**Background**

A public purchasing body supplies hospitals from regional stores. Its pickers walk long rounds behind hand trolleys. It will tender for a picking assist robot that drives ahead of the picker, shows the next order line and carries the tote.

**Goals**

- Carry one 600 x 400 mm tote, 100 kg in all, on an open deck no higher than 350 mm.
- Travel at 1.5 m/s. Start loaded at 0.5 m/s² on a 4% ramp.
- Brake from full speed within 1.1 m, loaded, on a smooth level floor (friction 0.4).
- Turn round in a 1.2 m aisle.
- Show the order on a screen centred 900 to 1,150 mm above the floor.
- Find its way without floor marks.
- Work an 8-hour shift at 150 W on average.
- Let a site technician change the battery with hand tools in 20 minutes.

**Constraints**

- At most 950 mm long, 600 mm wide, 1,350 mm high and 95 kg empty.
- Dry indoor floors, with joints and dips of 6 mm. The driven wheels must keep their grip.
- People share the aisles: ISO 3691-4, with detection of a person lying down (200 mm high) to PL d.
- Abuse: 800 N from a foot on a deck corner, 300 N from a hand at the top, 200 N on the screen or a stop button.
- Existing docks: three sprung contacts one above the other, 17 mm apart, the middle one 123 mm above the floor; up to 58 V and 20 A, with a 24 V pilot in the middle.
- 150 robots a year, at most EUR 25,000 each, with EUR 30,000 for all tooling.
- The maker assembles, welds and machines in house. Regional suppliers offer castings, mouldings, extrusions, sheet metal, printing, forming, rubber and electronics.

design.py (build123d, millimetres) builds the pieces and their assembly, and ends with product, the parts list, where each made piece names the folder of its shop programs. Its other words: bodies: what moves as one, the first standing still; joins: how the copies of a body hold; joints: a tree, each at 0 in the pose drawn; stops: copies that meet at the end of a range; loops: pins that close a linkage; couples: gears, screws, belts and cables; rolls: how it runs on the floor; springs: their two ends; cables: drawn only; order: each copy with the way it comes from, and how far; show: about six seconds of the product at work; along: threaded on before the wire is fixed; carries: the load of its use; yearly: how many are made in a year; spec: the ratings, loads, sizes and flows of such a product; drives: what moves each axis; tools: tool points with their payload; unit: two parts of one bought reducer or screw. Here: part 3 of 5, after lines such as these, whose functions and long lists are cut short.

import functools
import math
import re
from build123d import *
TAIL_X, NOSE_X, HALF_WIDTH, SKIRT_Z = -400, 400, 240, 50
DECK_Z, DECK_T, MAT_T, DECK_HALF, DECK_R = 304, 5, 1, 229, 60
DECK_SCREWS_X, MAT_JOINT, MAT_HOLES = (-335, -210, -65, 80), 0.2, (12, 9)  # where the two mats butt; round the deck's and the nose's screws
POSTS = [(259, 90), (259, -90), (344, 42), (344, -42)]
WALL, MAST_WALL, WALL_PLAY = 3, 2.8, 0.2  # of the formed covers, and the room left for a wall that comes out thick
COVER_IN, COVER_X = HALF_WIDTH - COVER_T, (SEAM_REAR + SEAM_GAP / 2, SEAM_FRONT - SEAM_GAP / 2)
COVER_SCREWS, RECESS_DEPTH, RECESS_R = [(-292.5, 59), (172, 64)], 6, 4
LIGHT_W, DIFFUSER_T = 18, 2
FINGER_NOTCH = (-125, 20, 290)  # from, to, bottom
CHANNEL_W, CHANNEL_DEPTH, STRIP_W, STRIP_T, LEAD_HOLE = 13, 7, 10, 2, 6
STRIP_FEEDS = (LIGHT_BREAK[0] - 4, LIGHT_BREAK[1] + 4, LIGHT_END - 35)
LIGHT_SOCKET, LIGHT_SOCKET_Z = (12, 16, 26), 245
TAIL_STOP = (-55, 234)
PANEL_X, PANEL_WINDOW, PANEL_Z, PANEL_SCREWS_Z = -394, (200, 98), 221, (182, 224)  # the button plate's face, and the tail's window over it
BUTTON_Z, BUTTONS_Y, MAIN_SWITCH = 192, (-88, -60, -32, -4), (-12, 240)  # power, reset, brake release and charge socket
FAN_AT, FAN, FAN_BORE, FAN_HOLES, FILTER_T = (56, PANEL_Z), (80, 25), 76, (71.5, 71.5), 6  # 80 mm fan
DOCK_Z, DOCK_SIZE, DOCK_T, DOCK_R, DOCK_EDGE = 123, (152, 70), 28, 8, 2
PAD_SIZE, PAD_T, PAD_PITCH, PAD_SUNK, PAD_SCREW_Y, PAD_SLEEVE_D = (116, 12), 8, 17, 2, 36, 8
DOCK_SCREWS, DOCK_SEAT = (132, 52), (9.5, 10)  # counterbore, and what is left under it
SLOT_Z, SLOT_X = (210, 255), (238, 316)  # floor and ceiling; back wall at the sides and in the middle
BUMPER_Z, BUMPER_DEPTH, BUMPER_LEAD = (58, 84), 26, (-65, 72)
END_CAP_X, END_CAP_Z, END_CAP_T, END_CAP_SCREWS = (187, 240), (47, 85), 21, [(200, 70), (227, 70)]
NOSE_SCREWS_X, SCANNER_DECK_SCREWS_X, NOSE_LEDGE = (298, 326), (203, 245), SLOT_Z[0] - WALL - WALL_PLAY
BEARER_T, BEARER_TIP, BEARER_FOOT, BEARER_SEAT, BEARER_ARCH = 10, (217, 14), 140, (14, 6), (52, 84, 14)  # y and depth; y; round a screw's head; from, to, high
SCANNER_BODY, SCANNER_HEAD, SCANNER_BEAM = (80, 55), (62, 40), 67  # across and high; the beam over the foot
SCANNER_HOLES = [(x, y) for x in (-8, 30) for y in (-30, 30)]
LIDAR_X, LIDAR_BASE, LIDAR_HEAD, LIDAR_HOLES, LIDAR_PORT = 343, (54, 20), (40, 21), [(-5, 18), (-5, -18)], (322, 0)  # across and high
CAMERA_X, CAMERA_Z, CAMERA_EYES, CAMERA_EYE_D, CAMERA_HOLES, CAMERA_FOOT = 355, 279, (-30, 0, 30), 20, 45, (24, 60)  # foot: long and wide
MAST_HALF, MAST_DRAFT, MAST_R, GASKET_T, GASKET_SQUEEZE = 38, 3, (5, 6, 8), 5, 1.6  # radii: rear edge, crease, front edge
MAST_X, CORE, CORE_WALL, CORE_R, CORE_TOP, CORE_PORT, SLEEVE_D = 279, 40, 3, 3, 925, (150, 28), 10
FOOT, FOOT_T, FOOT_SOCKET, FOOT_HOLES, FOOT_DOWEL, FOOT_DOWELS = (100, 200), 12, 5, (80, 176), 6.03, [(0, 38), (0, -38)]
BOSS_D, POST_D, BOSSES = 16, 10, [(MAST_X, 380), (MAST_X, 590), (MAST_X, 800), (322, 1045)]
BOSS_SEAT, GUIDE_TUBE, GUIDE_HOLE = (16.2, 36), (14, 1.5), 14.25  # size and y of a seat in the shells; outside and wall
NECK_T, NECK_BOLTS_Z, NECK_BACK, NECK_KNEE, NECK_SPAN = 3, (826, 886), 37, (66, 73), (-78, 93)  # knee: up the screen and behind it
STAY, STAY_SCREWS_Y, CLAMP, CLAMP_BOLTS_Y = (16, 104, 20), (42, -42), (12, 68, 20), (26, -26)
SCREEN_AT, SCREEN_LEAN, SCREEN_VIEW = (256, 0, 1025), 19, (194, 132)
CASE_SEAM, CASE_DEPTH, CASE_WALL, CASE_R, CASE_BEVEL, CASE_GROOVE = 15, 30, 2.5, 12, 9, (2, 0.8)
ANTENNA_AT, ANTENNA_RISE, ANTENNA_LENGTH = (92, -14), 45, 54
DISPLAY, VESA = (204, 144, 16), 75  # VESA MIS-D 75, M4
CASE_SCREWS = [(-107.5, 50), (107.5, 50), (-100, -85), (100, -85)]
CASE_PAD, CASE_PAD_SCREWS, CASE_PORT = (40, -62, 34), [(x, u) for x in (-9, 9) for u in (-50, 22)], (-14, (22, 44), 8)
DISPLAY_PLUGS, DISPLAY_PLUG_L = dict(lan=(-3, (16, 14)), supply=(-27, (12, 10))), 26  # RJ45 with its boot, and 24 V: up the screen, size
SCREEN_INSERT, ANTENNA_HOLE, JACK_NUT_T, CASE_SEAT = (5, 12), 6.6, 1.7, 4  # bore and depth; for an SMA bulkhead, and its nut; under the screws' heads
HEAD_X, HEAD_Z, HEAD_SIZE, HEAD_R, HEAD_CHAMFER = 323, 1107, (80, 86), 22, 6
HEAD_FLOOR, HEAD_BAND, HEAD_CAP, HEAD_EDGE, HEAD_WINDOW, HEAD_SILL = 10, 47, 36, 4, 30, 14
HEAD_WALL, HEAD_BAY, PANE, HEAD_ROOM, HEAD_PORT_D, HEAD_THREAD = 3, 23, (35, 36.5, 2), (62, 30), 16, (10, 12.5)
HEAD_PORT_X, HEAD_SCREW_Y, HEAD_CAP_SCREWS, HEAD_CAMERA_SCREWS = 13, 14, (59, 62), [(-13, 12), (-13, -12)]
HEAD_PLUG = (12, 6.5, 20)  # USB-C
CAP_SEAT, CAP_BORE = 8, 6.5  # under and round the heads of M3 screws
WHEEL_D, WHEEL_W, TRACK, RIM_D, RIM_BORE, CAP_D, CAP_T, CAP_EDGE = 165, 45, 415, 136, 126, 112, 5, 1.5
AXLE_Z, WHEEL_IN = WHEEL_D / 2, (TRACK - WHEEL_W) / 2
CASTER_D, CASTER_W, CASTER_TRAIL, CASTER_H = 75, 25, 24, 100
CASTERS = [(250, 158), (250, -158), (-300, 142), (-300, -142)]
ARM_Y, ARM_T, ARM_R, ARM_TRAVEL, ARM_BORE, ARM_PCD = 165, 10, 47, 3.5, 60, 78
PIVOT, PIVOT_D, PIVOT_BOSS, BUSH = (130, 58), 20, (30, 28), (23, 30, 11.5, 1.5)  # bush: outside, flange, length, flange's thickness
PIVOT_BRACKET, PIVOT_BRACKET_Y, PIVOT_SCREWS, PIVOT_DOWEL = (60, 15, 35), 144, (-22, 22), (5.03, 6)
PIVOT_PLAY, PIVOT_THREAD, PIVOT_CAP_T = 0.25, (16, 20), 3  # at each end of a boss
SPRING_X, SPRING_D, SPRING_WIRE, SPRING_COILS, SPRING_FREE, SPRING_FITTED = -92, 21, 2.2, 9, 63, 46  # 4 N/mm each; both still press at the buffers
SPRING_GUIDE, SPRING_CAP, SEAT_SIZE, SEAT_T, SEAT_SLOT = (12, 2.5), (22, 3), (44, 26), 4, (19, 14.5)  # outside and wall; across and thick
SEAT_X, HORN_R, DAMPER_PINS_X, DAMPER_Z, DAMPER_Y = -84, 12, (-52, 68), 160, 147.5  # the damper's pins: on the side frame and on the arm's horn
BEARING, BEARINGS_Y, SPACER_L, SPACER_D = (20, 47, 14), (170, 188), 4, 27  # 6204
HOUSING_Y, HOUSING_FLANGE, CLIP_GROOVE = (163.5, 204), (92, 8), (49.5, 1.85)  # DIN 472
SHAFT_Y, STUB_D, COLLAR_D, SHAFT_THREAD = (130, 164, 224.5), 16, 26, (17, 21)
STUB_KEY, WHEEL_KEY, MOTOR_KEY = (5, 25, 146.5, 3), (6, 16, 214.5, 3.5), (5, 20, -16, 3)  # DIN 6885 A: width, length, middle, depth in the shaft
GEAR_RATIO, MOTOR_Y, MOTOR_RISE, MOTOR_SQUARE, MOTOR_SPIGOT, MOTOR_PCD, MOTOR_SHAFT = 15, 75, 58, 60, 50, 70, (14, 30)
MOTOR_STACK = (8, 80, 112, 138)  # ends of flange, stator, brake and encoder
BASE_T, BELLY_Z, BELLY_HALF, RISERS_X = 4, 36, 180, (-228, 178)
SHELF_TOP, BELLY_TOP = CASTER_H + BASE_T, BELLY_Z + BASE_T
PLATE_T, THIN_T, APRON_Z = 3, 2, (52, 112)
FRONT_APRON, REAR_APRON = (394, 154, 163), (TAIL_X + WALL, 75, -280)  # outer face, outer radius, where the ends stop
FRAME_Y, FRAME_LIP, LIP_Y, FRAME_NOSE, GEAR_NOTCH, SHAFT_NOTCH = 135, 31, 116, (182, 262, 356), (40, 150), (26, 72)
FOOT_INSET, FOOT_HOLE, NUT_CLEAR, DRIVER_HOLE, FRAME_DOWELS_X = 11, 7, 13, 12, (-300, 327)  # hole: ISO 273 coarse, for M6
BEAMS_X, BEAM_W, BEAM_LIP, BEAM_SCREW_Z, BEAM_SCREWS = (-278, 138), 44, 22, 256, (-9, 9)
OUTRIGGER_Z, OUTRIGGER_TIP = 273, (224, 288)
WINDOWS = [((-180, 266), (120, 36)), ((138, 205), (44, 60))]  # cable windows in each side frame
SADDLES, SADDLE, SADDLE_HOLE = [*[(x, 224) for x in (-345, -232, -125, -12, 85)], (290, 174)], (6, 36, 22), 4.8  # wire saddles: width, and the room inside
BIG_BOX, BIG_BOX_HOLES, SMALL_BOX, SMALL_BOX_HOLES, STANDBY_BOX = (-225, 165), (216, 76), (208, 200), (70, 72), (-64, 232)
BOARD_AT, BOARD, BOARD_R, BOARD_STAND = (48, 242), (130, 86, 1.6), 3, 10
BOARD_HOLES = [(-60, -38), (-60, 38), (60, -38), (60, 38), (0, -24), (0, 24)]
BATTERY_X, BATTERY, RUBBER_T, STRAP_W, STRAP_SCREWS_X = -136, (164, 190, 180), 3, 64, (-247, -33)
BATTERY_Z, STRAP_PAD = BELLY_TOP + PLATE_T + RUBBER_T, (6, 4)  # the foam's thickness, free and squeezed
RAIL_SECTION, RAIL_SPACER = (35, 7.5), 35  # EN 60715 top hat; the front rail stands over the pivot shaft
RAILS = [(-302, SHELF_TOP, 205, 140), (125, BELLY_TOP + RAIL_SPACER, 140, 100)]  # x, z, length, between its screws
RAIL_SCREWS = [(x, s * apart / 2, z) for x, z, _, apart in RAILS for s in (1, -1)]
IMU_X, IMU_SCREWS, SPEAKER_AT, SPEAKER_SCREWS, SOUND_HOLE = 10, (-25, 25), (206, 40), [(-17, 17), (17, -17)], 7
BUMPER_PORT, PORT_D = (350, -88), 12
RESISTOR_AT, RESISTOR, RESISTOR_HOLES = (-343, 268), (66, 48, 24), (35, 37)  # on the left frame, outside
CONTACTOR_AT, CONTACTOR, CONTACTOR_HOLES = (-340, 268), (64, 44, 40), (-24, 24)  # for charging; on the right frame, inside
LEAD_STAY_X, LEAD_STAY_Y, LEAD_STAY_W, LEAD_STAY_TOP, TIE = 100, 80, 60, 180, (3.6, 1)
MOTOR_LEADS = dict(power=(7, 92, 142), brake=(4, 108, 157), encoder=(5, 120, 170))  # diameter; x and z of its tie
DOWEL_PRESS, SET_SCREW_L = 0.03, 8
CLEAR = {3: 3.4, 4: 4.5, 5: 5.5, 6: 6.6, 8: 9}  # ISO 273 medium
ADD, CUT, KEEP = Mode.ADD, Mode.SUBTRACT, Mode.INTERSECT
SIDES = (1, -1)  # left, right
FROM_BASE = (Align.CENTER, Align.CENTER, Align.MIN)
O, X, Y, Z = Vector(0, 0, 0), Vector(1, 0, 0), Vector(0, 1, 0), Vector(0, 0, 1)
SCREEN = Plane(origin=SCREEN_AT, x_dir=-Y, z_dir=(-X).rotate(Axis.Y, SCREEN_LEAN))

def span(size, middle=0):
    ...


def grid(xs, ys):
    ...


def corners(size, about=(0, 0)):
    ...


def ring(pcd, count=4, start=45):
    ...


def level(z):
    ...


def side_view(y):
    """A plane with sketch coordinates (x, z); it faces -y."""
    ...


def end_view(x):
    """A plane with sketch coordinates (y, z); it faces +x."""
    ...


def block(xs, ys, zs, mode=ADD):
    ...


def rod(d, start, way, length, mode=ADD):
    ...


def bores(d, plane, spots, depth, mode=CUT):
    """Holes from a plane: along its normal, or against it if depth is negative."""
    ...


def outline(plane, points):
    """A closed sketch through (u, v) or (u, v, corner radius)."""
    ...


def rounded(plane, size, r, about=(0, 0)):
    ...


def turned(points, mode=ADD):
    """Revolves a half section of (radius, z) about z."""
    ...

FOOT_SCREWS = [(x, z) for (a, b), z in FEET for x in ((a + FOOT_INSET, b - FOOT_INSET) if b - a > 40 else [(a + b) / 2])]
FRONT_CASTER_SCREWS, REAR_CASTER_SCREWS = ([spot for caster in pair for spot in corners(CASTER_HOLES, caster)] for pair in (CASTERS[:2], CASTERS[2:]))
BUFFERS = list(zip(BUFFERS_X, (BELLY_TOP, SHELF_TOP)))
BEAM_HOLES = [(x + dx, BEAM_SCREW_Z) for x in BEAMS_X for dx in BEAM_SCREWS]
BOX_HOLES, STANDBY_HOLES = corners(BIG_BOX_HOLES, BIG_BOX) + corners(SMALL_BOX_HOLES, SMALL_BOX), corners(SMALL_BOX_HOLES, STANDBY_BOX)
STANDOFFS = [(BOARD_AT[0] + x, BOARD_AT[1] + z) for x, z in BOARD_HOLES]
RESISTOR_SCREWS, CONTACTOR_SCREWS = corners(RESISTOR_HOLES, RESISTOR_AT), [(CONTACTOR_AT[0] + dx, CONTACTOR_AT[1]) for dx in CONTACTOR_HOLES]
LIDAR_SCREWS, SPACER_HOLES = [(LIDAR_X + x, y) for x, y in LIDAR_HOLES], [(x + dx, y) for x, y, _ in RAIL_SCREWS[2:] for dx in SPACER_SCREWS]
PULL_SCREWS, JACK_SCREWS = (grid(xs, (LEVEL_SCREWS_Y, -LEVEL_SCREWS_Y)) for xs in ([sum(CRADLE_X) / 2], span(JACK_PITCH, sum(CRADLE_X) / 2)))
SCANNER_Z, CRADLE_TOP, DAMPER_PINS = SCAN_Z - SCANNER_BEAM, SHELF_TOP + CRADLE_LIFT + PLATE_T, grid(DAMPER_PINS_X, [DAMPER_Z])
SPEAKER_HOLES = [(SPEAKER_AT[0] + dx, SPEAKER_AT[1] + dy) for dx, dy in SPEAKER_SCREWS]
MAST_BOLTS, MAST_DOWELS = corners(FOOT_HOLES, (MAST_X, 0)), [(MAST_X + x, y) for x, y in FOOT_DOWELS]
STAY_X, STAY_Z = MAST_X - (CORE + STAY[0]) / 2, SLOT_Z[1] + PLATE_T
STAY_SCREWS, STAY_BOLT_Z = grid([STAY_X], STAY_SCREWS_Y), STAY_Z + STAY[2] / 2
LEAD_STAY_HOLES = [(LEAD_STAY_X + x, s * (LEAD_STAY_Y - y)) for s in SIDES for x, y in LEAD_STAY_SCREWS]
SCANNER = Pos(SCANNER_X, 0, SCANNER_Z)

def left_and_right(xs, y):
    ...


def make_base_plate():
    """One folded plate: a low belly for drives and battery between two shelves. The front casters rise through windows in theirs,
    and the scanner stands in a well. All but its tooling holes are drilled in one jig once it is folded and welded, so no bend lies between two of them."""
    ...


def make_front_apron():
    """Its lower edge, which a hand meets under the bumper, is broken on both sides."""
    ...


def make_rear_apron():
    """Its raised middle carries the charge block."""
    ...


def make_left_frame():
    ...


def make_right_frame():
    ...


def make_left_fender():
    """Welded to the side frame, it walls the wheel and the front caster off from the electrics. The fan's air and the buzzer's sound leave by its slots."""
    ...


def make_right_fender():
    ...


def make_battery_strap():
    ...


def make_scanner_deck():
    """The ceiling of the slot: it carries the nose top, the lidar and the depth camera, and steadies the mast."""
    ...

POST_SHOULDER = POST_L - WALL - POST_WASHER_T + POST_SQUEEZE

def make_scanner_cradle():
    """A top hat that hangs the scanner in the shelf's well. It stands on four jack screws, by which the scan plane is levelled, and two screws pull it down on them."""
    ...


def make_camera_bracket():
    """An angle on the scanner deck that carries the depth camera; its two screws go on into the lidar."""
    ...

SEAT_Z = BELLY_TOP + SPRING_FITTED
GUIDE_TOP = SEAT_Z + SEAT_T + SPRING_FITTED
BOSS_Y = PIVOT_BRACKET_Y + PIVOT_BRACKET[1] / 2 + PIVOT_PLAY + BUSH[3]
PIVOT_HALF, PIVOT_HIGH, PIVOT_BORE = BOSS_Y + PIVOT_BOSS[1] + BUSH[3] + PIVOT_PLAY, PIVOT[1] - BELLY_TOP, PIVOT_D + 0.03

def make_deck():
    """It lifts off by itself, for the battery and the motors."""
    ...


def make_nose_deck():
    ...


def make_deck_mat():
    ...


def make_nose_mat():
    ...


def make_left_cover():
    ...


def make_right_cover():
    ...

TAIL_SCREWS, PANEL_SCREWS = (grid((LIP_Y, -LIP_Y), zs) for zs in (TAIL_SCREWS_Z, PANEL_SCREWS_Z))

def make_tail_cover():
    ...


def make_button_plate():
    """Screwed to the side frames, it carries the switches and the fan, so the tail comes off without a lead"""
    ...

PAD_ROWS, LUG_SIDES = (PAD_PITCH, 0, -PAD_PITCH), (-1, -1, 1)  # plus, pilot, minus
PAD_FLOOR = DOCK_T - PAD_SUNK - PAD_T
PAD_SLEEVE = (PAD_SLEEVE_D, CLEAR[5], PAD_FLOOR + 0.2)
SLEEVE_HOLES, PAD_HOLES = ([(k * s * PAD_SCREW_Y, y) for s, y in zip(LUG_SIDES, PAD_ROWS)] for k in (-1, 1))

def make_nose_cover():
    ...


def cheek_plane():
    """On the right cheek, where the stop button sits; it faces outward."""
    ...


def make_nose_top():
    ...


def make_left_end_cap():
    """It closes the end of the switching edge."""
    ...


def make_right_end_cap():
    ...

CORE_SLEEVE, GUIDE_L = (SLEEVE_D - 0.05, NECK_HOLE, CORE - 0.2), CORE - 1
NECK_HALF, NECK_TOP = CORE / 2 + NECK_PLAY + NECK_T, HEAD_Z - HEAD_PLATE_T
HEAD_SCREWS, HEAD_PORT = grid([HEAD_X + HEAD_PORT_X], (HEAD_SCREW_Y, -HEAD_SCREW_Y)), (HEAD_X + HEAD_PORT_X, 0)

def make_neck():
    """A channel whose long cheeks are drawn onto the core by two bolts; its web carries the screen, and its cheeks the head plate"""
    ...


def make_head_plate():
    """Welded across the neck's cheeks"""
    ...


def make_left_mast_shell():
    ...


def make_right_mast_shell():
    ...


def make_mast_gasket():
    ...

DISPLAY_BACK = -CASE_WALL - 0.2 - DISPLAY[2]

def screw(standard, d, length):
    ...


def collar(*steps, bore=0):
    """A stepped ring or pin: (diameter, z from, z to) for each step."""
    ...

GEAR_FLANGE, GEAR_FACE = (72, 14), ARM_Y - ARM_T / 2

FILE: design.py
def switching_edge():
    """A rubber profile with a contact strip inside, bent round the front apron."""
    (face, r, _), (low, high) = FRONT_APRON, BUMPER_Z
    x, y = face - r, COVER_IN - r
    section = [(r, low), (r + BUMPER_DEPTH - 9, low, 3), (r + BUMPER_DEPTH, high - 10, 3), (r + BUMPER_DEPTH, high - 3, 3), (r + 7, high), (r, high)]
    with BuildPart() as edge:
        extrude(outline(Plane(origin=(x, y, 0), x_dir=X, z_dir=-Y), section), amount=2 * y)
        for s in SIDES:
            revolve(outline(Plane(origin=(x, s * y, 0), x_dir=X, z_dir=-Y), section), Axis((x, s * y, 0), Z * s), 90)
        bores(PORT_D + 2, end_view(face), [BUMPER_LEAD], 2)  # where its lead comes out
    return edge.part


def grommet(size):
    with BuildPart() as trim:
        extrude(rounded(level(-1.5), (size[0] + 8, size[1] + 8), 19), amount=PLATE_T + 3)
        extrude(rounded(Plane.XY, (size[0] + 10, size[1] + 10), 20), amount=PLATE_T, mode=CUT)
        extrude(rounded(Plane.XY, size, 15), amount=PLATE_T)
        extrude(rounded(level(-1.5), (size[0] - 4, size[1] - 4), 13), amount=PLATE_T + 3, mode=CUT)
    return trim.part


BATTERY_POSTS = dict(plus=(-55, 60), minus=(-55, -45), charge=(-55, -60), can=(-55, -75), wake=(-55, 82))


def battery():
    with BuildPart() as pack:
        extrude(rounded(Plane.XY, BATTERY[:2], 8), amount=BATTERY[2])
        for x, y in BATTERY_POSTS.values():
            block(span(28, x), span(14, y), (BATTERY[2], BATTERY[2] + 16))
        for s in SIDES:  # grips
            block(span(90, 25), span(22, 60 * s), (BATTERY[2] - 25, BATTERY[2]), CUT)
            block(span(90, 25), span(16, 75 * s), (BATTERY[2] - 25, BATTERY[2] - 6), CUT)
    return pack.part


def din_rail(k):
    (w, h), (length, apart) = RAIL_SECTION, RAILS[k][2:]
    with BuildPart() as rail:
        extrude(outline(Plane.XZ, [(-w / 2, h), (-12.5, h), (-12.5, 1), (12.5, 1), (12.5, h), (w / 2, h),
                                   (w / 2, h - 1), (13.5, h - 1), (13.5, 0), (-13.5, 0), (-13.5, h - 1), (-w / 2, h - 1)]), amount=length / 2, both=True)
        bores(CLEAR[4], Plane.XY, grid([0], span(apart)), 1)
    return rail.part


# On the rails: rail, y, width, height of the terminals, and the terminals' y on the front (+x) and the rear side
RAIL_UNITS = {"Drive contactor": (0, 84, 36, 56, dict(out=12, bypass=0, coil=-12), dict(feed=0, pilot=12, pilot_out=-12)),
              "Precharge relay": (0, 54, 22, 56, dict(out=-6, coil=6), dict(feed=0)),
              "Plus block": (0, 25, 34, 45, dict(feed=-11, converter=0, precharge=11), dict(drive=8)),
              "Minus block": (0, -5, 24, 45, dict(drive=6, converter=-6), dict(feed=6)),
              "Breaker": (0, -36, 36, 56, dict(plus=9, minus=-9), dict(plus_out=9, minus_out=-9)),
              "Charge diode": (0, -78, 46, 56, dict(out=17, minus=6, pilot=-6, alarm=-17), dict(pad=-17, pad_minus=-6, pad_pilot=6, socket=17)),
              "Safety controller": (1, -17, 99, 85, dict(right_encoder=-42, nose=-30, edge=-18, scanner=-6, lan=6, supply=18, brake=30, left_encoder=42),
                                    dict(tail=-44, reset=-33, release=-22, coil=-11, precharge=0, resistor=11, sto=22, right_loop=33, left_loop=44)),
              "Brake relay": (1, 50, 33, 85, dict(coil=-11, supply=0, left=11), dict(right=-8, release=8))}
TERMINAL_X = 33


def rail_unit(name):
    _, _, width, high, front, rear = RAIL_UNITS[name]
    w, h = RAIL_SECTION
    with BuildPart() as unit:
        block(span(84), span(width), (4, high - 4))
        block(span(45), span(width), (4, high + 16))
        for side, terminals in ((1, front), (-1, rear)):
            for y in terminals.values():
                block(span(12, side * TERMINAL_X), span(10, y), (high - 4, high))
        block(span(w + 0.2), span(width), (h - 1.1, h), CUT)
        block(span(w - 1), span(width), (0, h), CUT)
        if name == "Breaker":
            block((2, 10), span(width - 8), (high + 16, high + 26))
    return unit.part


# On the side frames: side, and each plug's place along x and out from the frame
BIG_BOXES = {"Servo drive": (1, dict(supply=(-20, 18), plus=(-5, 18), minus=(10, 18), sto=(25, 18), can=(40, 18), left_encoder=(55, 18), right_encoder=(70, 18),
                                     left_power=(62, 38), right_power=(84, 38), resistor=(-65, 18), resistor_back=(-50, 18))),
             "Computer": (-1, dict(supply=(0, 20), can=(16, 20), lan=(32, 20), head=(50, 20), camera=(66, 20), speaker=(82, 20), lidar=(94, 20)))}
SMALL_BOXES = {"Converter": (1, dict(plus=(-16, 18), minus=(0, 18), out=(16, 27))),  # plugs on the rear end: up from the middle, out from the frame
               "Router": (-1, dict(supply=(-16, 27), computer=(16, 27), safety=(0, 27), display=(-16, 11), scanner=(0, 11), antenna=(16, 11))),
               "Standby battery": (1, dict(supply=(20, 27), out=(20, 11)))}
BOXES_AT = {**{name: BIG_BOX for name in BIG_BOXES}, "Converter": SMALL_BOX, "Router": SMALL_BOX, "Standby battery": STANDBY_BOX}
BIG_BODY, SMALL_BODY, PLUG_L = (200, 100, 50), (88, 56, 36), 12


def frame_box(name):
    """A finned case on a plate with four screw holes; y = 0 on the side frame."""
    big = name in BIG_BOXES
    (s, plugs), (length, high, t), holes = (BIG_BOXES | SMALL_BOXES)[name], BIG_BODY if big else SMALL_BODY, BIG_BOX_HOLES if big else SMALL_BOX_HOLES
    with BuildPart() as box:
        extrude(rounded(Plane.XZ, (max(length, holes[0] + 12), max(high, holes[1] + 12)), 5), amount=-3 * s)
        block(span(length), (0, s * t), span(high))
        for x in range(-length // 2 + 12, length // 2 - 8, 10):
            block(span(5, x), (s * (t - 5), s * t), span(high), CUT)
        for along, out in plugs.values():
            block(span(11, along), span(11, s * out), (high / 2, high / 2 + PLUG_L)) if big else block((-length / 2 - PLUG_L, -length / 2), span(11, s * out), span(11, along))
        bores(CLEAR[4], Plane.XZ, corners(holes), -3 * s)
    return box.part


RESISTOR_LEADS = dict(resistor=-14, resistor_back=-4)  # at its front end, up from the middle
RESISTOR_SWITCH = (12, 8)  # its thermal switch's lead: out from the frame, and up
CONTACTOR_TERMINALS = dict(coil=(-13, 8), coil_minus=(-26, 8), state=(-22, -8), feed=(0, -8), feed_minus=(22, -8), out=(0, 8), out_minus=(22, 8))  # along x, and up


def brake_resistor():
    """A ribbed aluminium body between two flanges; y = 0 on the side frame."""
    length, high, t = RESISTOR
    with BuildPart() as resistor:
        extrude(rounded(Plane.XZ, (length, high), 3), amount=-3)
        block(span(length), (0, t), span(high - 20))
        for z in (-8, 0, 8):
            block(span(length), (t - 2, t), span(3, z), CUT)
        bores(CLEAR[4], Plane.XZ, corners(RESISTOR_HOLES), -3)
    return resistor.part


def charge_contactor():
    """y = 0 on the side frame; the terminals face inward."""
    length, high, t = CONTACTOR
    with BuildPart() as contactor:
        extrude(rounded(Plane.XZ, (length, high), 4), amount=4 - t)
        for x, z in CONTACTOR_TERMINALS.values():
            block(span(12, x), (t - 4, t), span(12, z))
        bores(4, Plane.XZ, grid(CONTACTOR_HOLES, [0]), -9)
    return contactor.part


# The maker's two boards: each plug's place and its number of ways. On the control board 24 V has two ways, a contact's input three and the bus four
CONTROL_PLUGS = dict(supply=(-46, -35, 2), computer=(-28, -35, 4), drive=(-8, -35, 4), battery=(12, -35, 4), imu=(32, -35, 4), charging=(48, -35, 3),
                     power=(-46, 35, 3), alarm=(-26, 35, 3), fan=(2, 35, 2), left_light=(24, 35, 2), right_light=(46, 35, 2))
FUSE_PLUGS = dict(feed=(-46, 22, 2), drive=(45, 33, 2), standby=(28, 33, 2), brakes=(11, 33, 2),
                  **{name: (x, -33, 2) for name, x in zip(("computer", "control", "safety", "router", "display", "scanner"), range(-45, 46, 18))})
PLUG_SIZES = {"Signal plug": (7.4, 5.8, 10), "Input plug": (9.9, 5.8, 10), "Bus plug": (12.4, 5.8, 10), "Power plug": (7.9, 8.5, 16)}  # JST XH 2, XH 3, XH 4, VH 2, mated


def bare_board(plugs, pitch, hole):
    with BuildPart() as board:
        extrude(rounded(Plane.XY, BOARD[:2], BOARD_R), amount=BOARD[2])
        bores(3.2, Plane.XY, BOARD_HOLES, BOARD[2])
        bores(hole, Plane.XY, [(x + (k - (ways - 1) / 2) * pitch, y) for x, y, ways in plugs.values() for k in range(ways)], BOARD[2])
    return board.part


def make_control_board():
    return bare_board(CONTROL_PLUGS, 2.5, 1)


def make_fuse_board():
    return bare_board(FUSE_PLUGS, 3.96, 1.7)


def plug(name):
    w, d, h = PLUG_SIZES[name]
    with BuildPart() as housing:
        block(span(w), span(d), (0, 0.7 * h))
        block(span(w - 1.6), span(d - 1.6), (0.7 * h, h))
    return housing.part

def inertial_unit():
    with BuildPart() as imu:
        extrude(rounded(Plane.XY, (34, IMU_SCREWS[1] * 2 + 12), 4), amount=3)
        block(span(34), span(36), (0, 20))
        rod(10, (0, 0, 20), Z, 10)
        bores(CLEAR[4], Plane.XY, grid([0], IMU_SCREWS), 3)
    return imu.part


def speaker():
    with BuildPart() as driver:
        extrude(rounded(Plane.XY, (42, 42), 4), amount=3)
        turned([(0, 3), (19, 3), (12, 12), (12, 20), (0, 20)])
        turned([(0, 0), (17, 0), (6, 8), (0, 6)], CUT)
        bores(CLEAR[3], Plane.XY, SPEAKER_SCREWS, 3)
    return driver.part


DEPTH_CAMERA = (25, 90, 25)


def depth_camera():
    with BuildPart() as camera:
        extrude(rounded(Plane.YZ, DEPTH_CAMERA[1:], 8), amount=DEPTH_CAMERA[0])
        bores(14, end_view(DEPTH_CAMERA[0]), grid(CAMERA_EYES, [0]), 2, ADD)
        bores(3, Plane.YZ, grid(span(CAMERA_HOLES), [0]), 6)
    return camera.part


def scanner():
    """The smallest safety scanners are 80 x 80 x 95."""
    (size, low), (d, high) = SCANNER_BODY, SCANNER_HEAD
    with BuildPart() as sensor:
        extrude(rounded(Plane.XY, (size, size), 8), amount=low)
        turned([(0, low), (d / 2, low), (d / 2, low + 6), (d / 2 - 4, low + high, 3), (0, low + high)])
        bores(5, Plane.XY, SCANNER_HOLES, 9)
    return sensor.part


def lidar():
    """It hangs head down from z = 0."""
    (size, base), (d, head) = LIDAR_BASE, LIDAR_HEAD
    with BuildPart() as sensor:
        extrude(rounded(Plane.XY, (size, size), 8), amount=-base)
        turned([(0, -base), (d / 2, -base), (d / 2, -base - head, 3), (0, -base - head)])
        bores(4, Plane.XY, LIDAR_HOLES, -8)
    return sensor.part


STOP_BARREL, BUTTON_BARREL, SWITCH_BODY, SWITCH_STUDS, SWITCH_TAGS = (22, 36), (19, 26), (44, 34), (-11, 11), (-15, 15)


def stop_button():
    with BuildPart() as button:
        turned([(0, -STOP_BARREL[1]), (STOP_BARREL[0] / 2, -STOP_BARREL[1]), (STOP_BARREL[0] / 2, 0), (14.5, 0), (14.5, 10), (11, 10), (11, 14), (19, 14, 1), (19, 23, 3), (8, 26), (0, 26)])
    return button.part


def push_button():
    return collar((BUTTON_BARREL[0], -BUTTON_BARREL[1], 0), (23, 0, 4), (16, 4, 8))


def key_switch():
    with BuildPart() as switch:
        add(collar((BUTTON_BARREL[0], -BUTTON_BARREL[1], 0), (23, 0, 4)))
        block(span(2), span(16), (4, 12))
    return switch.part


def charge_socket():
    with BuildPart() as socket:
        add(collar((BUTTON_BARREL[0], -BUTTON_BARREL[1], 0), (23, 0, 3), (BUTTON_BARREL[0], 3, 8)))
        rod(16, Z * 8, -Z, 10, CUT)
    return socket.part


def main_switch():
    """Its neck comes through the plate from behind; z = 0 on the plate's face."""
    d, deep = SWITCH_BODY
    with BuildPart() as switch:
        add(collar((d, -PLATE_T - deep, -PLATE_T), (STOP_BARREL[0], -PLATE_T, 6)))
        block(span(4), span(20), (6, 13))
        bores(12, level(-PLATE_T - deep), grid([0], SWITCH_STUDS), -PLUG_L, ADD)
        bores(6, level(-PLATE_T - deep), grid(SWITCH_TAGS, [0]), -PLUG_L, ADD)  # of the auxiliary contact
    return switch.part


def fan():
    size, deep = FAN
    with BuildPart() as frame:
        extrude(rounded(Plane.XY, (size, size), 4), amount=deep)
        rod(FAN_BORE, O, Z, deep, CUT)
        rod(32, Z * 2, Z, deep - 2)
        for across in ((size - 2, 3), (3, size - 2)):  # struts
            block(*map(span, across), (deep - 3, deep))
        with Locations(Z * deep / 2), PolarLocations(23, 7):  # blades
            Box(22, 18, 1.2, rotation=(40, 0, 0))
        bores(4, Plane.XY, corners(FAN_HOLES), deep)
    return frame.part


def fan_filter():
    size = FAN[0] + 4
    with BuildPart() as guard:
        extrude(rounded(Plane.XY, (size, size), 4), amount=FILTER_T)
        with BuildSketch():
            with GridLocations(0, 7, 1, 11):
                Rectangle(FAN_BORE, 5)
            Circle(FAN_BORE / 2 + 1, mode=KEEP)
        extrude(amount=FILTER_T, mode=CUT)
        bores(CLEAR[4], Plane.XY, corners(FAN_HOLES), FILTER_T)
    return guard.part


def lead_joint(size):
    """A mated plug and socket on a self-adhesive foot; the leads run along z, and the foot is at y = 0."""
    width, high, length = size
    with BuildPart() as joint:
        block(span(width), (-high, 0), (0, length / 2))
        block(span(width - 2), (1 - high, -1), (-length / 2, 0))
    return joint.part


LUG_BARREL = (9, 14)  # from the screw; length


def cable_lug():
    with BuildPart() as lug:
        extrude(rounded(Plane.XY, (LUG_BARREL[0] + 9, 9), 4.5, (LUG_BARREL[0] / 2, 0)), amount=1)
        rod(7, (LUG_BARREL[0], 0, 0), Z, LUG_BARREL[1])
        bores(5.3, Plane.XY, [(0, 0)], 1)
    return lug.part


def display():
    """Drawn where it sits in the screen's housing, with both plugs in."""
    with BuildPart() as panel:
        extrude(rounded(level(DISPLAY_BACK), DISPLAY[:2], 3), amount=DISPLAY[2])
        extrude(rounded(level(DISPLAY_BACK + DISPLAY[2]), (SCREEN_VIEW[0] - 0.6, SCREEN_VIEW[1] - 0.6), 2), amount=2)
        for up, size in DISPLAY_PLUGS.values():
            extrude(rounded(level(DISPLAY_BACK), size, 3, (0, up)), amount=-DISPLAY_PLUG_L)
        bores(4, level(DISPLAY_BACK), corners((VESA, VESA)), 7)
    return panel.part


SMA, COUPLER, COUPLER_AT = 6.35, (9, 10, 22), (-33, 53)  # 1/4-36 UNS; the joint in its lead, up the screen and behind it


def antenna():
    """z = 0 on the jack's nut; the whip is hinged upward."""
    with BuildPart() as whip:
        rod(10, O, Z, 9)
        with Locations((0, 0, 9)):
            Sphere(4.5)
        with Locations(Plane(origin=(0, 0, 9), z_dir=Z.rotate(Axis.X, -ANTENNA_RISE))):
            Cone(3.5, 2.8, ANTENNA_LENGTH, align=FROM_BASE)
        rod(SMA, O, Z, 6, CUT)
    return whip.part


def jack_nut():
    with BuildPart() as nut:
        with BuildSketch():
            RegularPolygon(4, 6, major_radius=False)
            Circle(SMA / 2, mode=CUT)
        extrude(amount=JACK_NUT_T)
    return nut.part


def head_camera():
    with BuildPart() as camera:
        extrude(rounded(Plane.XY, (42, 42), 6), amount=34)
        for way in (X, Y):
            rod(14, way * -31 + Z * 21, way, 62)
        extrude(rounded(Plane.XY, HEAD_PLUG[:2], 2, (HEAD_PORT_X, 0)), amount=-HEAD_PLUG[2])  # its plug, which stands in the head's port
        bores(3, Plane.XY, HEAD_CAMERA_SCREWS, 8)
    return camera.part


# Where the copies go; left ones come first
def facing(origin, way, x_dir=None):
    return Plane(origin=origin, z_dir=way, x_dir=x_dir).location


def standing(spots, z, way=Z):
    return [facing((x, y, z), way) for x, y in spots]


def outboard(spots, y, way=1):
    """On both sides at (x, z), y from the middle plane, with z outward (inward if way is -1)."""
    return [facing((x, s * y, z), Y * s * way, X) for s in SIDES for x, z in spots]


def turned_round(spots, y):
    """On both sides; the right copy is the left one turned half round."""
    return [Pos(x, s * y, z) * Rot(0, 0, 90 - 90 * s) for s in SIDES for x, z in spots]


def upright(spots, y):
    return [Pos(x, s * y, z) for s in SIDES for x, z in spots]


def on(base, spots, z, way=Z):
    return [base * place for place in standing(spots, z, way)]


def key_places(bases, key, d):
    return [base * facing((d / 2 - key[3], 0, key[2]), X, Z) for base in bases]


def on_panel(spot):
    return facing((PANEL_X, *spot), -X, -Y)


HERE, AXLE = [Location()], [(0, AXLE_Z)]
ON_AXLE, MOTORS = outboard(AXLE, 0), upright([(0, AXLE_Z + MOTOR_RISE)], MOTOR_Y)
DOCK, HEAD, CASE = facing((REAR_APRON[0], 0, DOCK_Z), -X, -Y), Pos(HEAD_X, 0, HEAD_Z), SCREEN.location
BOARDS = {s: facing((BOARD_AT[0], s * (FRAME_Y - PLATE_T + BOARD_STAND), BOARD_AT[1]), Y * s, X * -s) for s in SIDES}
STOPS = [cheek_plane().location, on_panel(TAIL_STOP)]
BUTTONS = [on_panel((y, BUTTON_Z)) for y in BUTTONS_Y]
LUGS = [facing((REAR_APRON[0] + PAD_SLEEVE[2] - PAD_FLOOR, s * PAD_SCREW_Y, DOCK_Z + dz), X, (Y * -s).rotate(Axis.X, -30 * s)) for s, dz in zip(LUG_SIDES, PAD_ROWS)]
ANTENNA = CASE * facing((*ANTENNA_AT, -CASE_DEPTH), -Z, -X)
AERIAL_JOINT = CASE * facing((NECK_HALF - NECK_T, COUPLER_AT[0], -COUPLER_AT[1]), Y, Z)
STRIP_Y = HALF_WIDTH - CHANNEL_DEPTH
STRIPS, DIFFUSERS = ([side_view(y).location for y in ys] for ys in ((STRIP_Y + STRIP_T, -STRIP_Y), (HALF_WIDTH, DIFFUSER_T - HALF_WIDTH)))


def tie_point(s, kind):
    d, x, z = MOTOR_LEADS[kind]
    return Vector(x, s * (LEAD_STAY_Y - d / 2), z)


def board_plugs(s, plugs, ways):
    return [BOARDS[s] * Pos(x, y, BOARD[2]) for x, y, n in plugs.values() if n == ways]


AT = {
    **{name: HERE for name in ("Base plate", "Front apron", "Rear apron", "Left frame", "Right frame", "Battery strap", "Scanner deck", "Camera bracket", "Scanner cradle", "Deck", "Deck mat",
                               "Nose deck", "Nose mat", "Button plate", "Head plate", "Left fender", "Right fender",
                               "Left cover", "Right cover", "Tail cover", "Nose cover", "Nose top", "Left end cap", "Right end cap", "Switching edge",
                               "Neck", "Left mast shell", "Right mast shell", "Mast gasket")},
    "Cross beam": [Pos(x, 0, DECK_Z) for x in BEAMS_X],
    "Outrigger": turned_round(grid(BEAMS_X, [BEAM_SCREW_Z]), FRAME_Y),
    "Beam nut": outboard(BEAM_HOLES, FRAME_Y - PLATE_T - THIN_T, -1),
    "Beam screw": outboard(BEAM_HOLES, FRAME_Y + PLATE_T),
    "Foot nut": [facing((x, s * LIP_Y, z - BASE_T), -Z) for s in SIDES for x, z in FOOT_SCREWS],
    "Foot screw": upright([(x, z + PLATE_T) for x, z in FOOT_SCREWS], LIP_Y),
    "Frame dowel": standing(left_and_right(FRAME_DOWELS_X, LIP_Y), CASTER_H),
    "Deck nut": standing(left_and_right(DECK_SCREWS_X, LIP_Y), DECK_Z - PLATE_T, -Z),
    "Deck screw": standing(left_and_right(DECK_SCREWS_X, LIP_Y), DECK_Z + DECK_T),
    "Grip cup": turned_round([(sum(FINGER_NOTCH[:2]) / 2, DECK_Z)], DECK_HALF),
    "Wide grommet": outboard([WINDOWS[0][0]], FRAME_Y - PLATE_T),
    "Tall grommet": outboard([WINDOWS[1][0]], FRAME_Y - PLATE_T),
    "Wire saddle": outboard(SADDLES, FRAME_Y - PLATE_T),
    "Edge bush": [Pos(*BUMPER_PORT, SHELF_TOP), facing((FRONT_APRON[0] - PLATE_T, *BUMPER_LEAD), -X)],
    "Lidar bush": [Pos(*LIDAR_PORT, STAY_Z)],
    "Screen bush": [CASE],
    "Core bush": [facing((MAST_X - CORE / 2, 0, CORE_PORT[0]), -X)],
    "Lead stay": [Pos(LEAD_STAY_X, s * LEAD_STAY_Y, 0) * Rot(0, 0, 90 + 90 * s) for s in SIDES],
    "Lead stay screw": standing(LEAD_STAY_HOLES, BELLY_TOP + THIN_T),
    **{f"{kind.title()} tie": [Pos(tie_point(s, kind)) * Rot(0, 0, 90 + 90 * s) for s in SIDES] for kind in MOTOR_LEADS},
    "Caster nut": standing(REAR_CASTER_SCREWS, SHELF_TOP),
    "Pivot nut": standing(left_and_right([PIVOT[0] + dx for dx in PIVOT_SCREWS], PIVOT_BRACKET_Y), BELLY_Z, -Z),
    "Buffer nut": [facing((x, s * ARM_Y, z - BASE_T), -Z) for s in SIDES for x, z in BUFFERS],
    "Guide nut": standing(left_and_right([SPRING_X], ARM_Y), BELLY_Z, -Z),
    "Strap nut": [facing((x, 0, z), -Z) for x, z in zip(STRAP_SCREWS_X, (CASTER_H, BELLY_Z))],
    "Box nut": outboard(BOX_HOLES, FRAME_Y - PLATE_T, -1),
    "Standby nut": [facing((x, FRAME_Y - PLATE_T, z), -Y) for x, z in STANDBY_HOLES],
    "Resistor nut": [facing((x, FRAME_Y - PLATE_T, z), -Y) for x, z in RESISTOR_SCREWS],
    "Ledge nut": standing(left_and_right(SCANNER_DECK_SCREWS_X, LIP_Y), SLOT_Z[1] - PLATE_T, -Z),
    "Nose nut": standing(left_and_right(NOSE_SCREWS_X, LIP_Y), NOSE_LEDGE - PLATE_T, -Z),
    "Cover nut": outboard(COVER_SCREWS, COVER_IN - PLATE_T, -1),
    "Tail nut": [facing((REAR_APRON[0] + PLATE_T, *spot), X) for spot in TAIL_SCREWS],
    "Plate nut": [facing((PANEL_X + 2 * PLATE_T, *spot), X) for spot in PANEL_SCREWS],
    "Block nut": on(DOCK, corners(DOCK_SCREWS), -PLATE_T, -Z),
    "Stay nut": standing(STAY_SCREWS, SLOT_Z[1], -Z),
    "Caster plate": [Pos(x, y, 0) for x, y in CASTERS],
    "Caster fork": [Pos(x, y, 0) for x, y in CASTERS],
    "Caster wheel": [facing((x - CASTER_TRAIL, y, CASTER_D / 2), Y) for x, y in CASTERS],
    "Caster screw": standing(REAR_CASTER_SCREWS, CASTER_H - 4, -Z),
    "Rocker screw": standing(FRONT_CASTER_SCREWS, CASTER_H - 4, -Z),
    "Pivot bracket": turned_round([(PIVOT[0], BELLY_TOP)], PIVOT_BRACKET_Y),
    "Pivot dowel": standing(left_and_right(PIVOT[:1], PIVOT_BRACKET_Y), BELLY_Z),
    "Pivot screw": standing(left_and_right([PIVOT[0] + dx for dx in PIVOT_SCREWS], PIVOT_BRACKET_Y), BELLY_TOP + PIVOT_BRACKET[2]),
    "Pivot set screw": upright([(PIVOT[0], PIVOT[1] + PIVOT_D / 2 + SET_SCREW_L)], PIVOT_BRACKET_Y),
    "Pivot shaft": [facing((PIVOT[0], 0, PIVOT[1]), Y)],
    "Pivot cap": outboard([PIVOT], PIVOT_HALF),
    "Shaft screw": outboard([PIVOT], PIVOT_HALF + PIVOT_CAP_T),
    "Arm buffer": upright(BUFFERS, ARM_Y),
    "Swing arm": [facing((0, s * ARM_Y, 0), -Y, X) for s in SIDES],
    "Caster pad": turned_round([(CASTERS[0][0], CASTER_H)], CASTERS[0][1]),
    "Spring seat": upright([(SEAT_X, SEAT_Z)], ARM_Y),
    "Arm spring": upright(grid([SPRING_X], (BELLY_TOP, SEAT_Z + SEAT_T)), ARM_Y),
    "Spring guide": upright([(SPRING_X, BELLY_TOP)], ARM_Y),
    "Spring cap": upright([(SPRING_X, GUIDE_TOP)], ARM_Y),
    "Guide screw": upright([(SPRING_X, GUIDE_TOP + SPRING_CAP[1])], ARM_Y),
    **{name: upright(DAMPER_PINS[:1], DAMPER_Y) for name in ("Damper tube", "Damper rod")},
    "Damper pin": [facing((x, s * y, DAMPER_Z), Y * s * way, X) for s in SIDES for x, y, way in zip(DAMPER_PINS_X, (FRAME_Y, GEAR_FACE), SIDES)],
    "Damper screw": [facing((x, s * y, DAMPER_Z), -Y * s * way, X) for s in SIDES for x, y, way in zip(DAMPER_PINS_X, (FRAME_Y - PLATE_T, GEAR_FACE + ARM_T), SIDES)],
    "Pivot boss": outboard([PIVOT], BOSS_Y),
    "Pivot bush": [facing((PIVOT[0], s * y, PIVOT[1]), Y * s * k) for s in SIDES for y, k in ((BOSS_Y + PIVOT_BOSS[1], 1), (BOSS_Y, -1))],
    "Bearing housing": outboard(AXLE, ARM_Y + ARM_T / 2),
    "Housing screw": outboard([(x, AXLE_Z + z) for x, z in ring(ARM_PCD)], ARM_Y + ARM_T / 2 + HOUSING_FLANGE[1]),
    "Outer ring": [base * Pos(0, 0, y) for base in ON_AXLE for y in BEARINGS_Y],
    "Inner ring": [base * Pos(0, 0, y) for base in ON_AXLE for y in BEARINGS_Y],
    "Outer spacer": outboard(AXLE, BEARINGS_Y[0] + BEARING[2]),
    "Inner spacer": [base * Pos(0, 0, y + BEARING[2]) for base in ON_AXLE for y in BEARINGS_Y],
    "Bearing clip": outboard(AXLE, BEARINGS_Y[0] - 1.75),
    "Wheel shaft": ON_AXLE,
    "Stub key": key_places(ON_AXLE, STUB_KEY, STUB_D),
    "Wheel key": key_places(ON_AXLE, WHEEL_KEY, BEARING[0]),
    "Wheel hub": outboard(AXLE, WHEEL_IN),
    "Tread": outboard(AXLE, WHEEL_IN),
    "Wheel cap": outboard(AXLE, WHEEL_IN + WHEEL_W - CAP_T),
    "Wheel screw": outboard(AXLE, WHEEL_IN + WHEEL_W),
    "Gearbox": turned_round(AXLE, 0),
    "Gearbox output": ON_AXLE,
    "Gearbox input": upright(AXLE, MOTOR_Y),
    **{name: MOTORS for name in ("Motor stator", "Motor rotor", "Motor brake", "Brake disc", "Motor encoder", "Encoder disc")},
    "Motor key": key_places(MOTORS, MOTOR_KEY, MOTOR_SHAFT[0]),
    "Motor screw": [place for base in MOTORS for place in on(base, ring(MOTOR_PCD), MOTOR_STACK[0])],
    "Battery tray": [Pos(BATTERY_X, 0, BELLY_TOP)],
    "Battery mat": [Pos(BATTERY_X, 0, BELLY_TOP + PLATE_T)],
    "Battery": [Pos(BATTERY_X, 0, BATTERY_Z)],
    "Strap pad": [Pos(BATTERY_X, 0, BATTERY_Z + BATTERY[2] + STRAP_PAD[1] - STRAP_PAD[0])],
    "Strap screw": [Pos(x, 0, z + PLATE_T) for x, z in zip(STRAP_SCREWS_X, (SHELF_TOP, BELLY_TOP))],
    **{name: [Pos(x, 0, z)] for name, (x, z, *_) in zip(("Long rail", "Short rail"), RAILS)},
    "Rail screw": [Pos(x, y, z + 1) for x, y, z in RAIL_SCREWS],
    "Rail spacer": [Pos(x, y, BELLY_TOP) for x, y, _ in RAIL_SCREWS[2:]],
    "Spacer screw": standing(SPACER_HOLES, BELLY_TOP + THIN_T),
    **{name: [Pos(RAILS[rail][0], y, RAILS[rail][1])] for name, (rail, y, *_) in RAIL_UNITS.items()},
    **{name: [Pos(x, (BIG_BOXES | SMALL_BOXES)[name][0] * FRAME_Y, z)] for name, (x, z) in BOXES_AT.items()},
    "Box screw": outboard(BOX_HOLES, FRAME_Y + 3),
    "Standby screw": [facing((x, FRAME_Y + 3, z), Y) for x, z in STANDBY_HOLES],
    "Brake resistor": [Pos(RESISTOR_AT[0], FRAME_Y, RESISTOR_AT[1])],
    "Resistor screw": [facing((x, FRAME_Y + 3, z), Y) for x, z in RESISTOR_SCREWS],
    "Charge contactor": [Pos(CONTACTOR_AT[0], PLATE_T - FRAME_Y, CONTACTOR_AT[1])],
    "Contactor screw": [facing((x, -FRAME_Y, z), -Y) for x, z in CONTACTOR_SCREWS],
    "Fuse board": [BOARDS[1]],
    "Control board": [BOARDS[-1]],
    "Board standoff": outboard(STANDOFFS, FRAME_Y - PLATE_T),
    "Board screw": outboard(STANDOFFS, FRAME_Y - PLATE_T + BOARD_STAND + BOARD[2]),
    "Power plug": board_plugs(1, FUSE_PLUGS, 2),
    "Signal plug": board_plugs(-1, CONTROL_PLUGS, 2),
    "Input plug": board_plugs(-1, CONTROL_PLUGS, 3),
    "Bus plug": board_plugs(-1, CONTROL_PLUGS, 4),
    "Inertial unit": [Pos(IMU_X, 0, BELLY_TOP)],
    "Inertial screw": standing(grid([IMU_X], IMU_SCREWS), BELLY_TOP + 3),
    "Speaker": [Pos(*SPEAKER_AT, SHELF_TOP)],
    "Speaker screw": standing(SPEAKER_HOLES, SHELF_TOP + 3),
    "Depth camera": [Pos(CAMERA_X, 0, CAMERA_Z)],
    "Camera screw": [facing((CAMERA_X - PLATE_T, y, CAMERA_Z), -X) for y in span(CAMERA_HOLES)],
    "Bracket screw": standing(LIDAR_SCREWS, STAY_Z + PLATE_T),
    "Lidar": [Pos(LIDAR_X, 0, SLOT_Z[1])],
    "Scanner": [SCANNER],
    "Scanner screw": on(SCANNER, SCANNER_HOLES, -PLATE_T, -Z),
    "Cradle screw": standing(PULL_SCREWS, CRADLE_TOP),
    "Jack screw": standing(JACK_SCREWS, SHELF_TOP + SET_SCREW_L),
    "Ledge screw": standing(left_and_right(SCANNER_DECK_SCREWS_X[1:], LIP_Y), STAY_Z),
    "Nose bearer": [end_view(SCANNER_DECK_SCREWS_X[0]).location],
    "Bearer screw": standing(left_and_right(SCANNER_DECK_SCREWS_X[:1], LIP_Y), DECK_Z - BEARER_SEAT[1]),
    "Nose post": standing(POSTS, SLOT_Z[1] + PLATE_T),
    "Post washer": standing(POSTS, STAY_Z + POST_SHOULDER),
    "Post screw": standing(POSTS, SLOT_Z[1], -Z),
    "Top screw": standing(POSTS, DECK_Z + DECK_T),
    "Nose screw": standing(left_and_right(NOSE_SCREWS_X, LIP_Y), SLOT_Z[0]),
    "End cap insert": outboard(END_CAP_SCREWS, COVER_IN, -1),
    "End cap screw": outboard(END_CAP_SCREWS, COVER_IN - PLATE_T, -1),
    "Stop button": STOPS,
    "Stop nut": [base * Pos(0, 0, -t) for base, t in zip(STOPS, (WALL + WALL_PLAY, PLATE_T))],
    **{name: [base] for name, base in zip(("Power button", "Reset button", "Release switch", "Charge socket"), BUTTONS)},
    "Button nut": [base * Pos(0, 0, -PLATE_T) for base in BUTTONS],
    **{name: [on_panel(MAIN_SWITCH)] for name in ("Main switch", "Switch nut")},
    "Fan": [facing((PANEL_X + PLATE_T, *FAN_AT), X, Y)],
    "Fan filter": [on_panel(FAN_AT)],
    "Fan screw": on(on_panel(FAN_AT), corners(FAN_HOLES), FILTER_T),
    "Tail screw": [facing((TAIL_X, *spot), -X) for spot in TAIL_SCREWS],
    "Plate screw": [on_panel(spot) for spot in PANEL_SCREWS],
    "Charge block": [DOCK],
    "Charge pad": [DOCK * Pos(0, y, PAD_FLOOR) for y in PAD_ROWS],
    "Pad sleeve": on(DOCK, SLEEVE_HOLES, PAD_FLOOR, -Z),
    "Cable lug": LUGS,
    "Pad screw": [place for lug in LUGS for place in (lug * Pos(0, 0, 1), facing((REAR_APRON[0], -lug.position.Y, lug.position.Z), X))],
    "Block screw": on(DOCK, corners(DOCK_SCREWS), DOCK_SEAT[1]),
    "Cover hook": turned_round(grid(BEAMS_X, [OUTRIGGER_TIP[1]]), COVER_IN),
    "Cover screw": outboard(COVER_SCREWS, HALF_WIDTH - RECESS_DEPTH),
    "Long strip": STRIPS,
    "Short strip": STRIPS,
    "Light socket": turned_round([(STRIP_FEEDS[2], LIGHT_SOCKET_Z)], COVER_IN),
    "Long diffuser": DIFFUSERS,
    "Short diffuser": DIFFUSERS,
    "Mast foot": [Pos(MAST_X, 0, SHELF_TOP)],
    "Mast core": [Pos(MAST_X, 0, 0)],
    "Core sleeve": [facing((MAST_X, -CORE_SLEEVE[2] / 2, z), Y) for z in NECK_BOLTS_Z],
    "Guide tube": [facing((x, 0, z), Y) for x, z in BOSSES[:-1]],
    "Mast dowel": standing(MAST_DOWELS, CASTER_H),
    "Mast bolt": standing(MAST_BOLTS, SHELF_TOP + FOOT_T),
    "Mast nut": standing(MAST_BOLTS, CASTER_H, -Z),
    "Mast stay": [Pos(STAY_X, 0, STAY_Z)],
    "Stay screw": standing(STAY_SCREWS, STAY_Z + STAY[2]),
    "Mast clamp": [Pos(MAST_X + (CORE + CLAMP[0]) / 2, 0, STAY_BOLT_Z)],
    "Core bolt": [facing((MAST_X + CORE / 2 + CLAMP[0], y, STAY_BOLT_Z), X) for y in CLAMP_BOLTS_Y],
    "Neck bolt": [facing((MAST_X, NECK_HALF, z), Y) for z in NECK_BOLTS_Z],
    "Neck nut": [facing((MAST_X, -NECK_HALF, z), -Y) for z in NECK_BOLTS_Z],
    "Shell boss": [facing((x, CORE / 2, z), Y) for x, z in BOSSES],

    "Shell post": [facing((x, -BOSS_SEAT[1], z), Y) for x, z in BOSSES],
    "Shell insert": [facing((x, CORE / 2, z), Y) for x, z in BOSSES],
    "Shell screw": [facing((x, MAST_HALF, z), Y) for x, z in BOSSES],
    **{name: [CASE] for name in ("Screen bezel", "Screen back", "Display")},
    "Display screw": on(CASE, corners((VESA, VESA)), -CASE_DEPTH, -Z),
    "Bezel insert": on(CASE, CASE_SCREWS, -CASE_SEAM, -Z),
    "Bezel screw": on(CASE, CASE_SCREWS, -CASE_SEAM - CASE_SEAT, -Z),
    "Screen insert": on(CASE, CASE_PAD_SCREWS, -NECK_BACK, -Z),
    "Screen screw": on(CASE, CASE_PAD_SCREWS, -NECK_BACK - NECK_T, -Z),
    "Antenna jack": [ANTENNA],
    "Jack nut": [ANTENNA],
    "Aerial coupler": [AERIAL_JOINT],
    "Antenna": [ANTENNA * Pos(0, 0, JACK_NUT_T)],
    "Head carrier": [HEAD],
    "Head cap": [HEAD * Pos(0, 0, HEAD_BAND)],
    "Head camera": [HEAD * Pos(0, 0, HEAD_FLOOR)],
    "Head window": [HEAD * facing(way * (size / 2 - HEAD_WALL) * s + Z * (HEAD_FLOOR + PANE[1] / 2), way * -s, Z.cross(way)) for way, size in zip((X, Y), HEAD_SIZE) for s in SIDES],
    "Lens screw": on(HEAD, HEAD_CAMERA_SCREWS, 0, -Z),
    "Cap screw": on(HEAD, corners(HEAD_CAP_SCREWS), HEAD_BAND + CAP_SEAT),
    "Head screw": standing(HEAD_SCREWS, NECK_TOP, -Z),
}

SCREWS = {
    "Beam screw": ("ISO4762", 5, 12), "Foot screw": ("ISO4762", 6, 12), "Deck screw": ("ISO10642", 5, 12), "Caster screw": ("ISO4762", 6, 12), "Rocker screw": ("ISO4762", 6, 12),
    "Pivot screw": ("ISO4762", 6, 45), "Shaft screw": ("ISO7380", 8, 16), "Housing screw": ("ISO4762", 6, 30), "Wheel screw": ("ISO10642", 6, 20), "Motor screw": ("ISO4762", 5, 20),
    "Strap screw": ("ISO4762", 6, 12), "Rail screw": ("ISO7380", 4, 6), "Box screw": ("ISO4762", 4, 8), "Standby screw": ("ISO4762", 4, 8),
    "Board screw": ("ISO7380", 3, 8), "Inertial screw": ("ISO4762", 4, 8), "Speaker screw": ("ISO7380", 3, 8), "Camera screw": ("ISO7380", 3, 8),
    "Bracket screw": ("ISO4762", 4, 12), "Scanner screw": ("ISO7380", 5, 10), "Ledge screw": ("ISO4762", 5, 8), "Post screw": ("ISO7380", 4, 12),
    "Top screw": ("ISO7380", 4, 12), "Nose screw": ("ISO7380", 4, 10), "End cap screw": ("ISO7380", 4, 10), "Tail screw": ("ISO7380", 4, 8),
    "Pad screw": ("ISO4762", 5, 25), "Block screw": ("ISO4762", 5, 16), "Cover screw": ("ISO7380", 4, 10), "Mast bolt": ("ISO4762", 8, 30),
    "Stay screw": ("ISO4762", 6, 30), "Core bolt": ("ISO4762", 5, 65), "Shell screw": ("ISO7380", 4, 25), "Display screw": ("ISO10642", 4, 16),
    "Bezel screw": ("ISO4762", 3, 8), "Screen screw": ("ISO4762", 4, 10), "Lens screw": ("ISO10642", 3, 16), "Cap screw": ("ISO4762", 3, 16),
    "Head screw": ("ISO4762", 4, 12), "Plate screw": ("ISO7380", 4, 10), "Fan screw": ("ISO7380", 4, 25), "Lead stay screw": ("ISO7380", 4, 6),
    "Guide screw": ("ISO4762", 6, 110), "Damper screw": ("ISO4762", 6, 20), "Spacer screw": ("ISO7380", 4, 6), "Resistor screw": ("ISO4762", 4, 8),
    "Contactor screw": ("ISO4762", 4, 10), "Cradle screw": ("ISO4762", 5, 12), "Bearer screw": ("ISO4762", 5, 50), "Neck bolt": ("ISO4762", 6, 55),
}


def placed(name, shape=None):
    """All copies of a piece; a screw's shape follows from its name."""
    shape = shape or screw(*SCREWS[name])
    return [place * shape for place in AT[name]]


def copies(*names):
    return [f"{name}-{k + 1}" for name in names for k in range(len(AT[name]))]


def side(s, *names):
    """The left (1) or right (-1) copies of pieces that both sides have."""
    return [copy for name in names for k, copy in enumerate(copies(name)) if (k < len(AT[name]) / 2) == (s > 0)]


if __name__ == "__main__":
    assembly = Compound(children=[
        *placed("Base plate", make_base_plate()),  # Base plate
        *placed("Front apron", make_front_apron()),  # Front apron
        *placed("Rear apron", make_rear_apron()),  # Rear apron
        *placed("Left frame", make_left_frame()),  # Left frame
        *placed("Right frame", make_right_frame()),  # Right frame
        *placed("Left fender", make_left_fender()),  # Left fender
        *placed("Right fender", make_right_fender()),  # Right fender
        *placed("Battery strap", make_battery_strap()),  # Battery strap
        *placed("Scanner deck", make_scanner_deck()),  # Scanner deck
        *placed("Camera bracket", make_camera_bracket()),  # Camera bracket
        *placed("Scanner cradle", make_scanner_cradle()),  # Scanner cradle
        *placed("Deck", make_deck()),  # Deck
        *placed("Deck mat", make_deck_mat()),  # Deck mat
        *placed("Nose deck", make_nose_deck()),  # Nose deck
        *placed("Nose mat", make_nose_mat()),  # Nose mat
        *placed("Button plate", make_button_plate()),  # Button plate
        *placed("Head plate", make_head_plate()),  # Head plate
        *placed("Left cover", make_left_cover()),  # Left cover
        *placed("Right cover", make_right_cover()),  # Right cover
        *placed("Tail cover", make_tail_cover()),  # Tail cover
        *placed("Nose cover", make_nose_cover()),  # Nose cover
        *placed("Nose top", make_nose_top()),  # Nose top
        *placed("Left end cap", make_left_end_cap()),  # Left end cap
        *placed("Right end cap", make_right_end_cap()),  # Right end cap
        *placed("Switching edge", switching_edge()),  # Switching edge
        *placed("Neck", make_neck()),  # Neck
        *placed("Left mast shell", make_left_mast_shell()),  # Left mast shell
        *placed("Right mast shell", make_right_mast_shell()),  # Right mast shell
        *placed("Mast gasket", make_mast_gasket()),  # Mast gasket
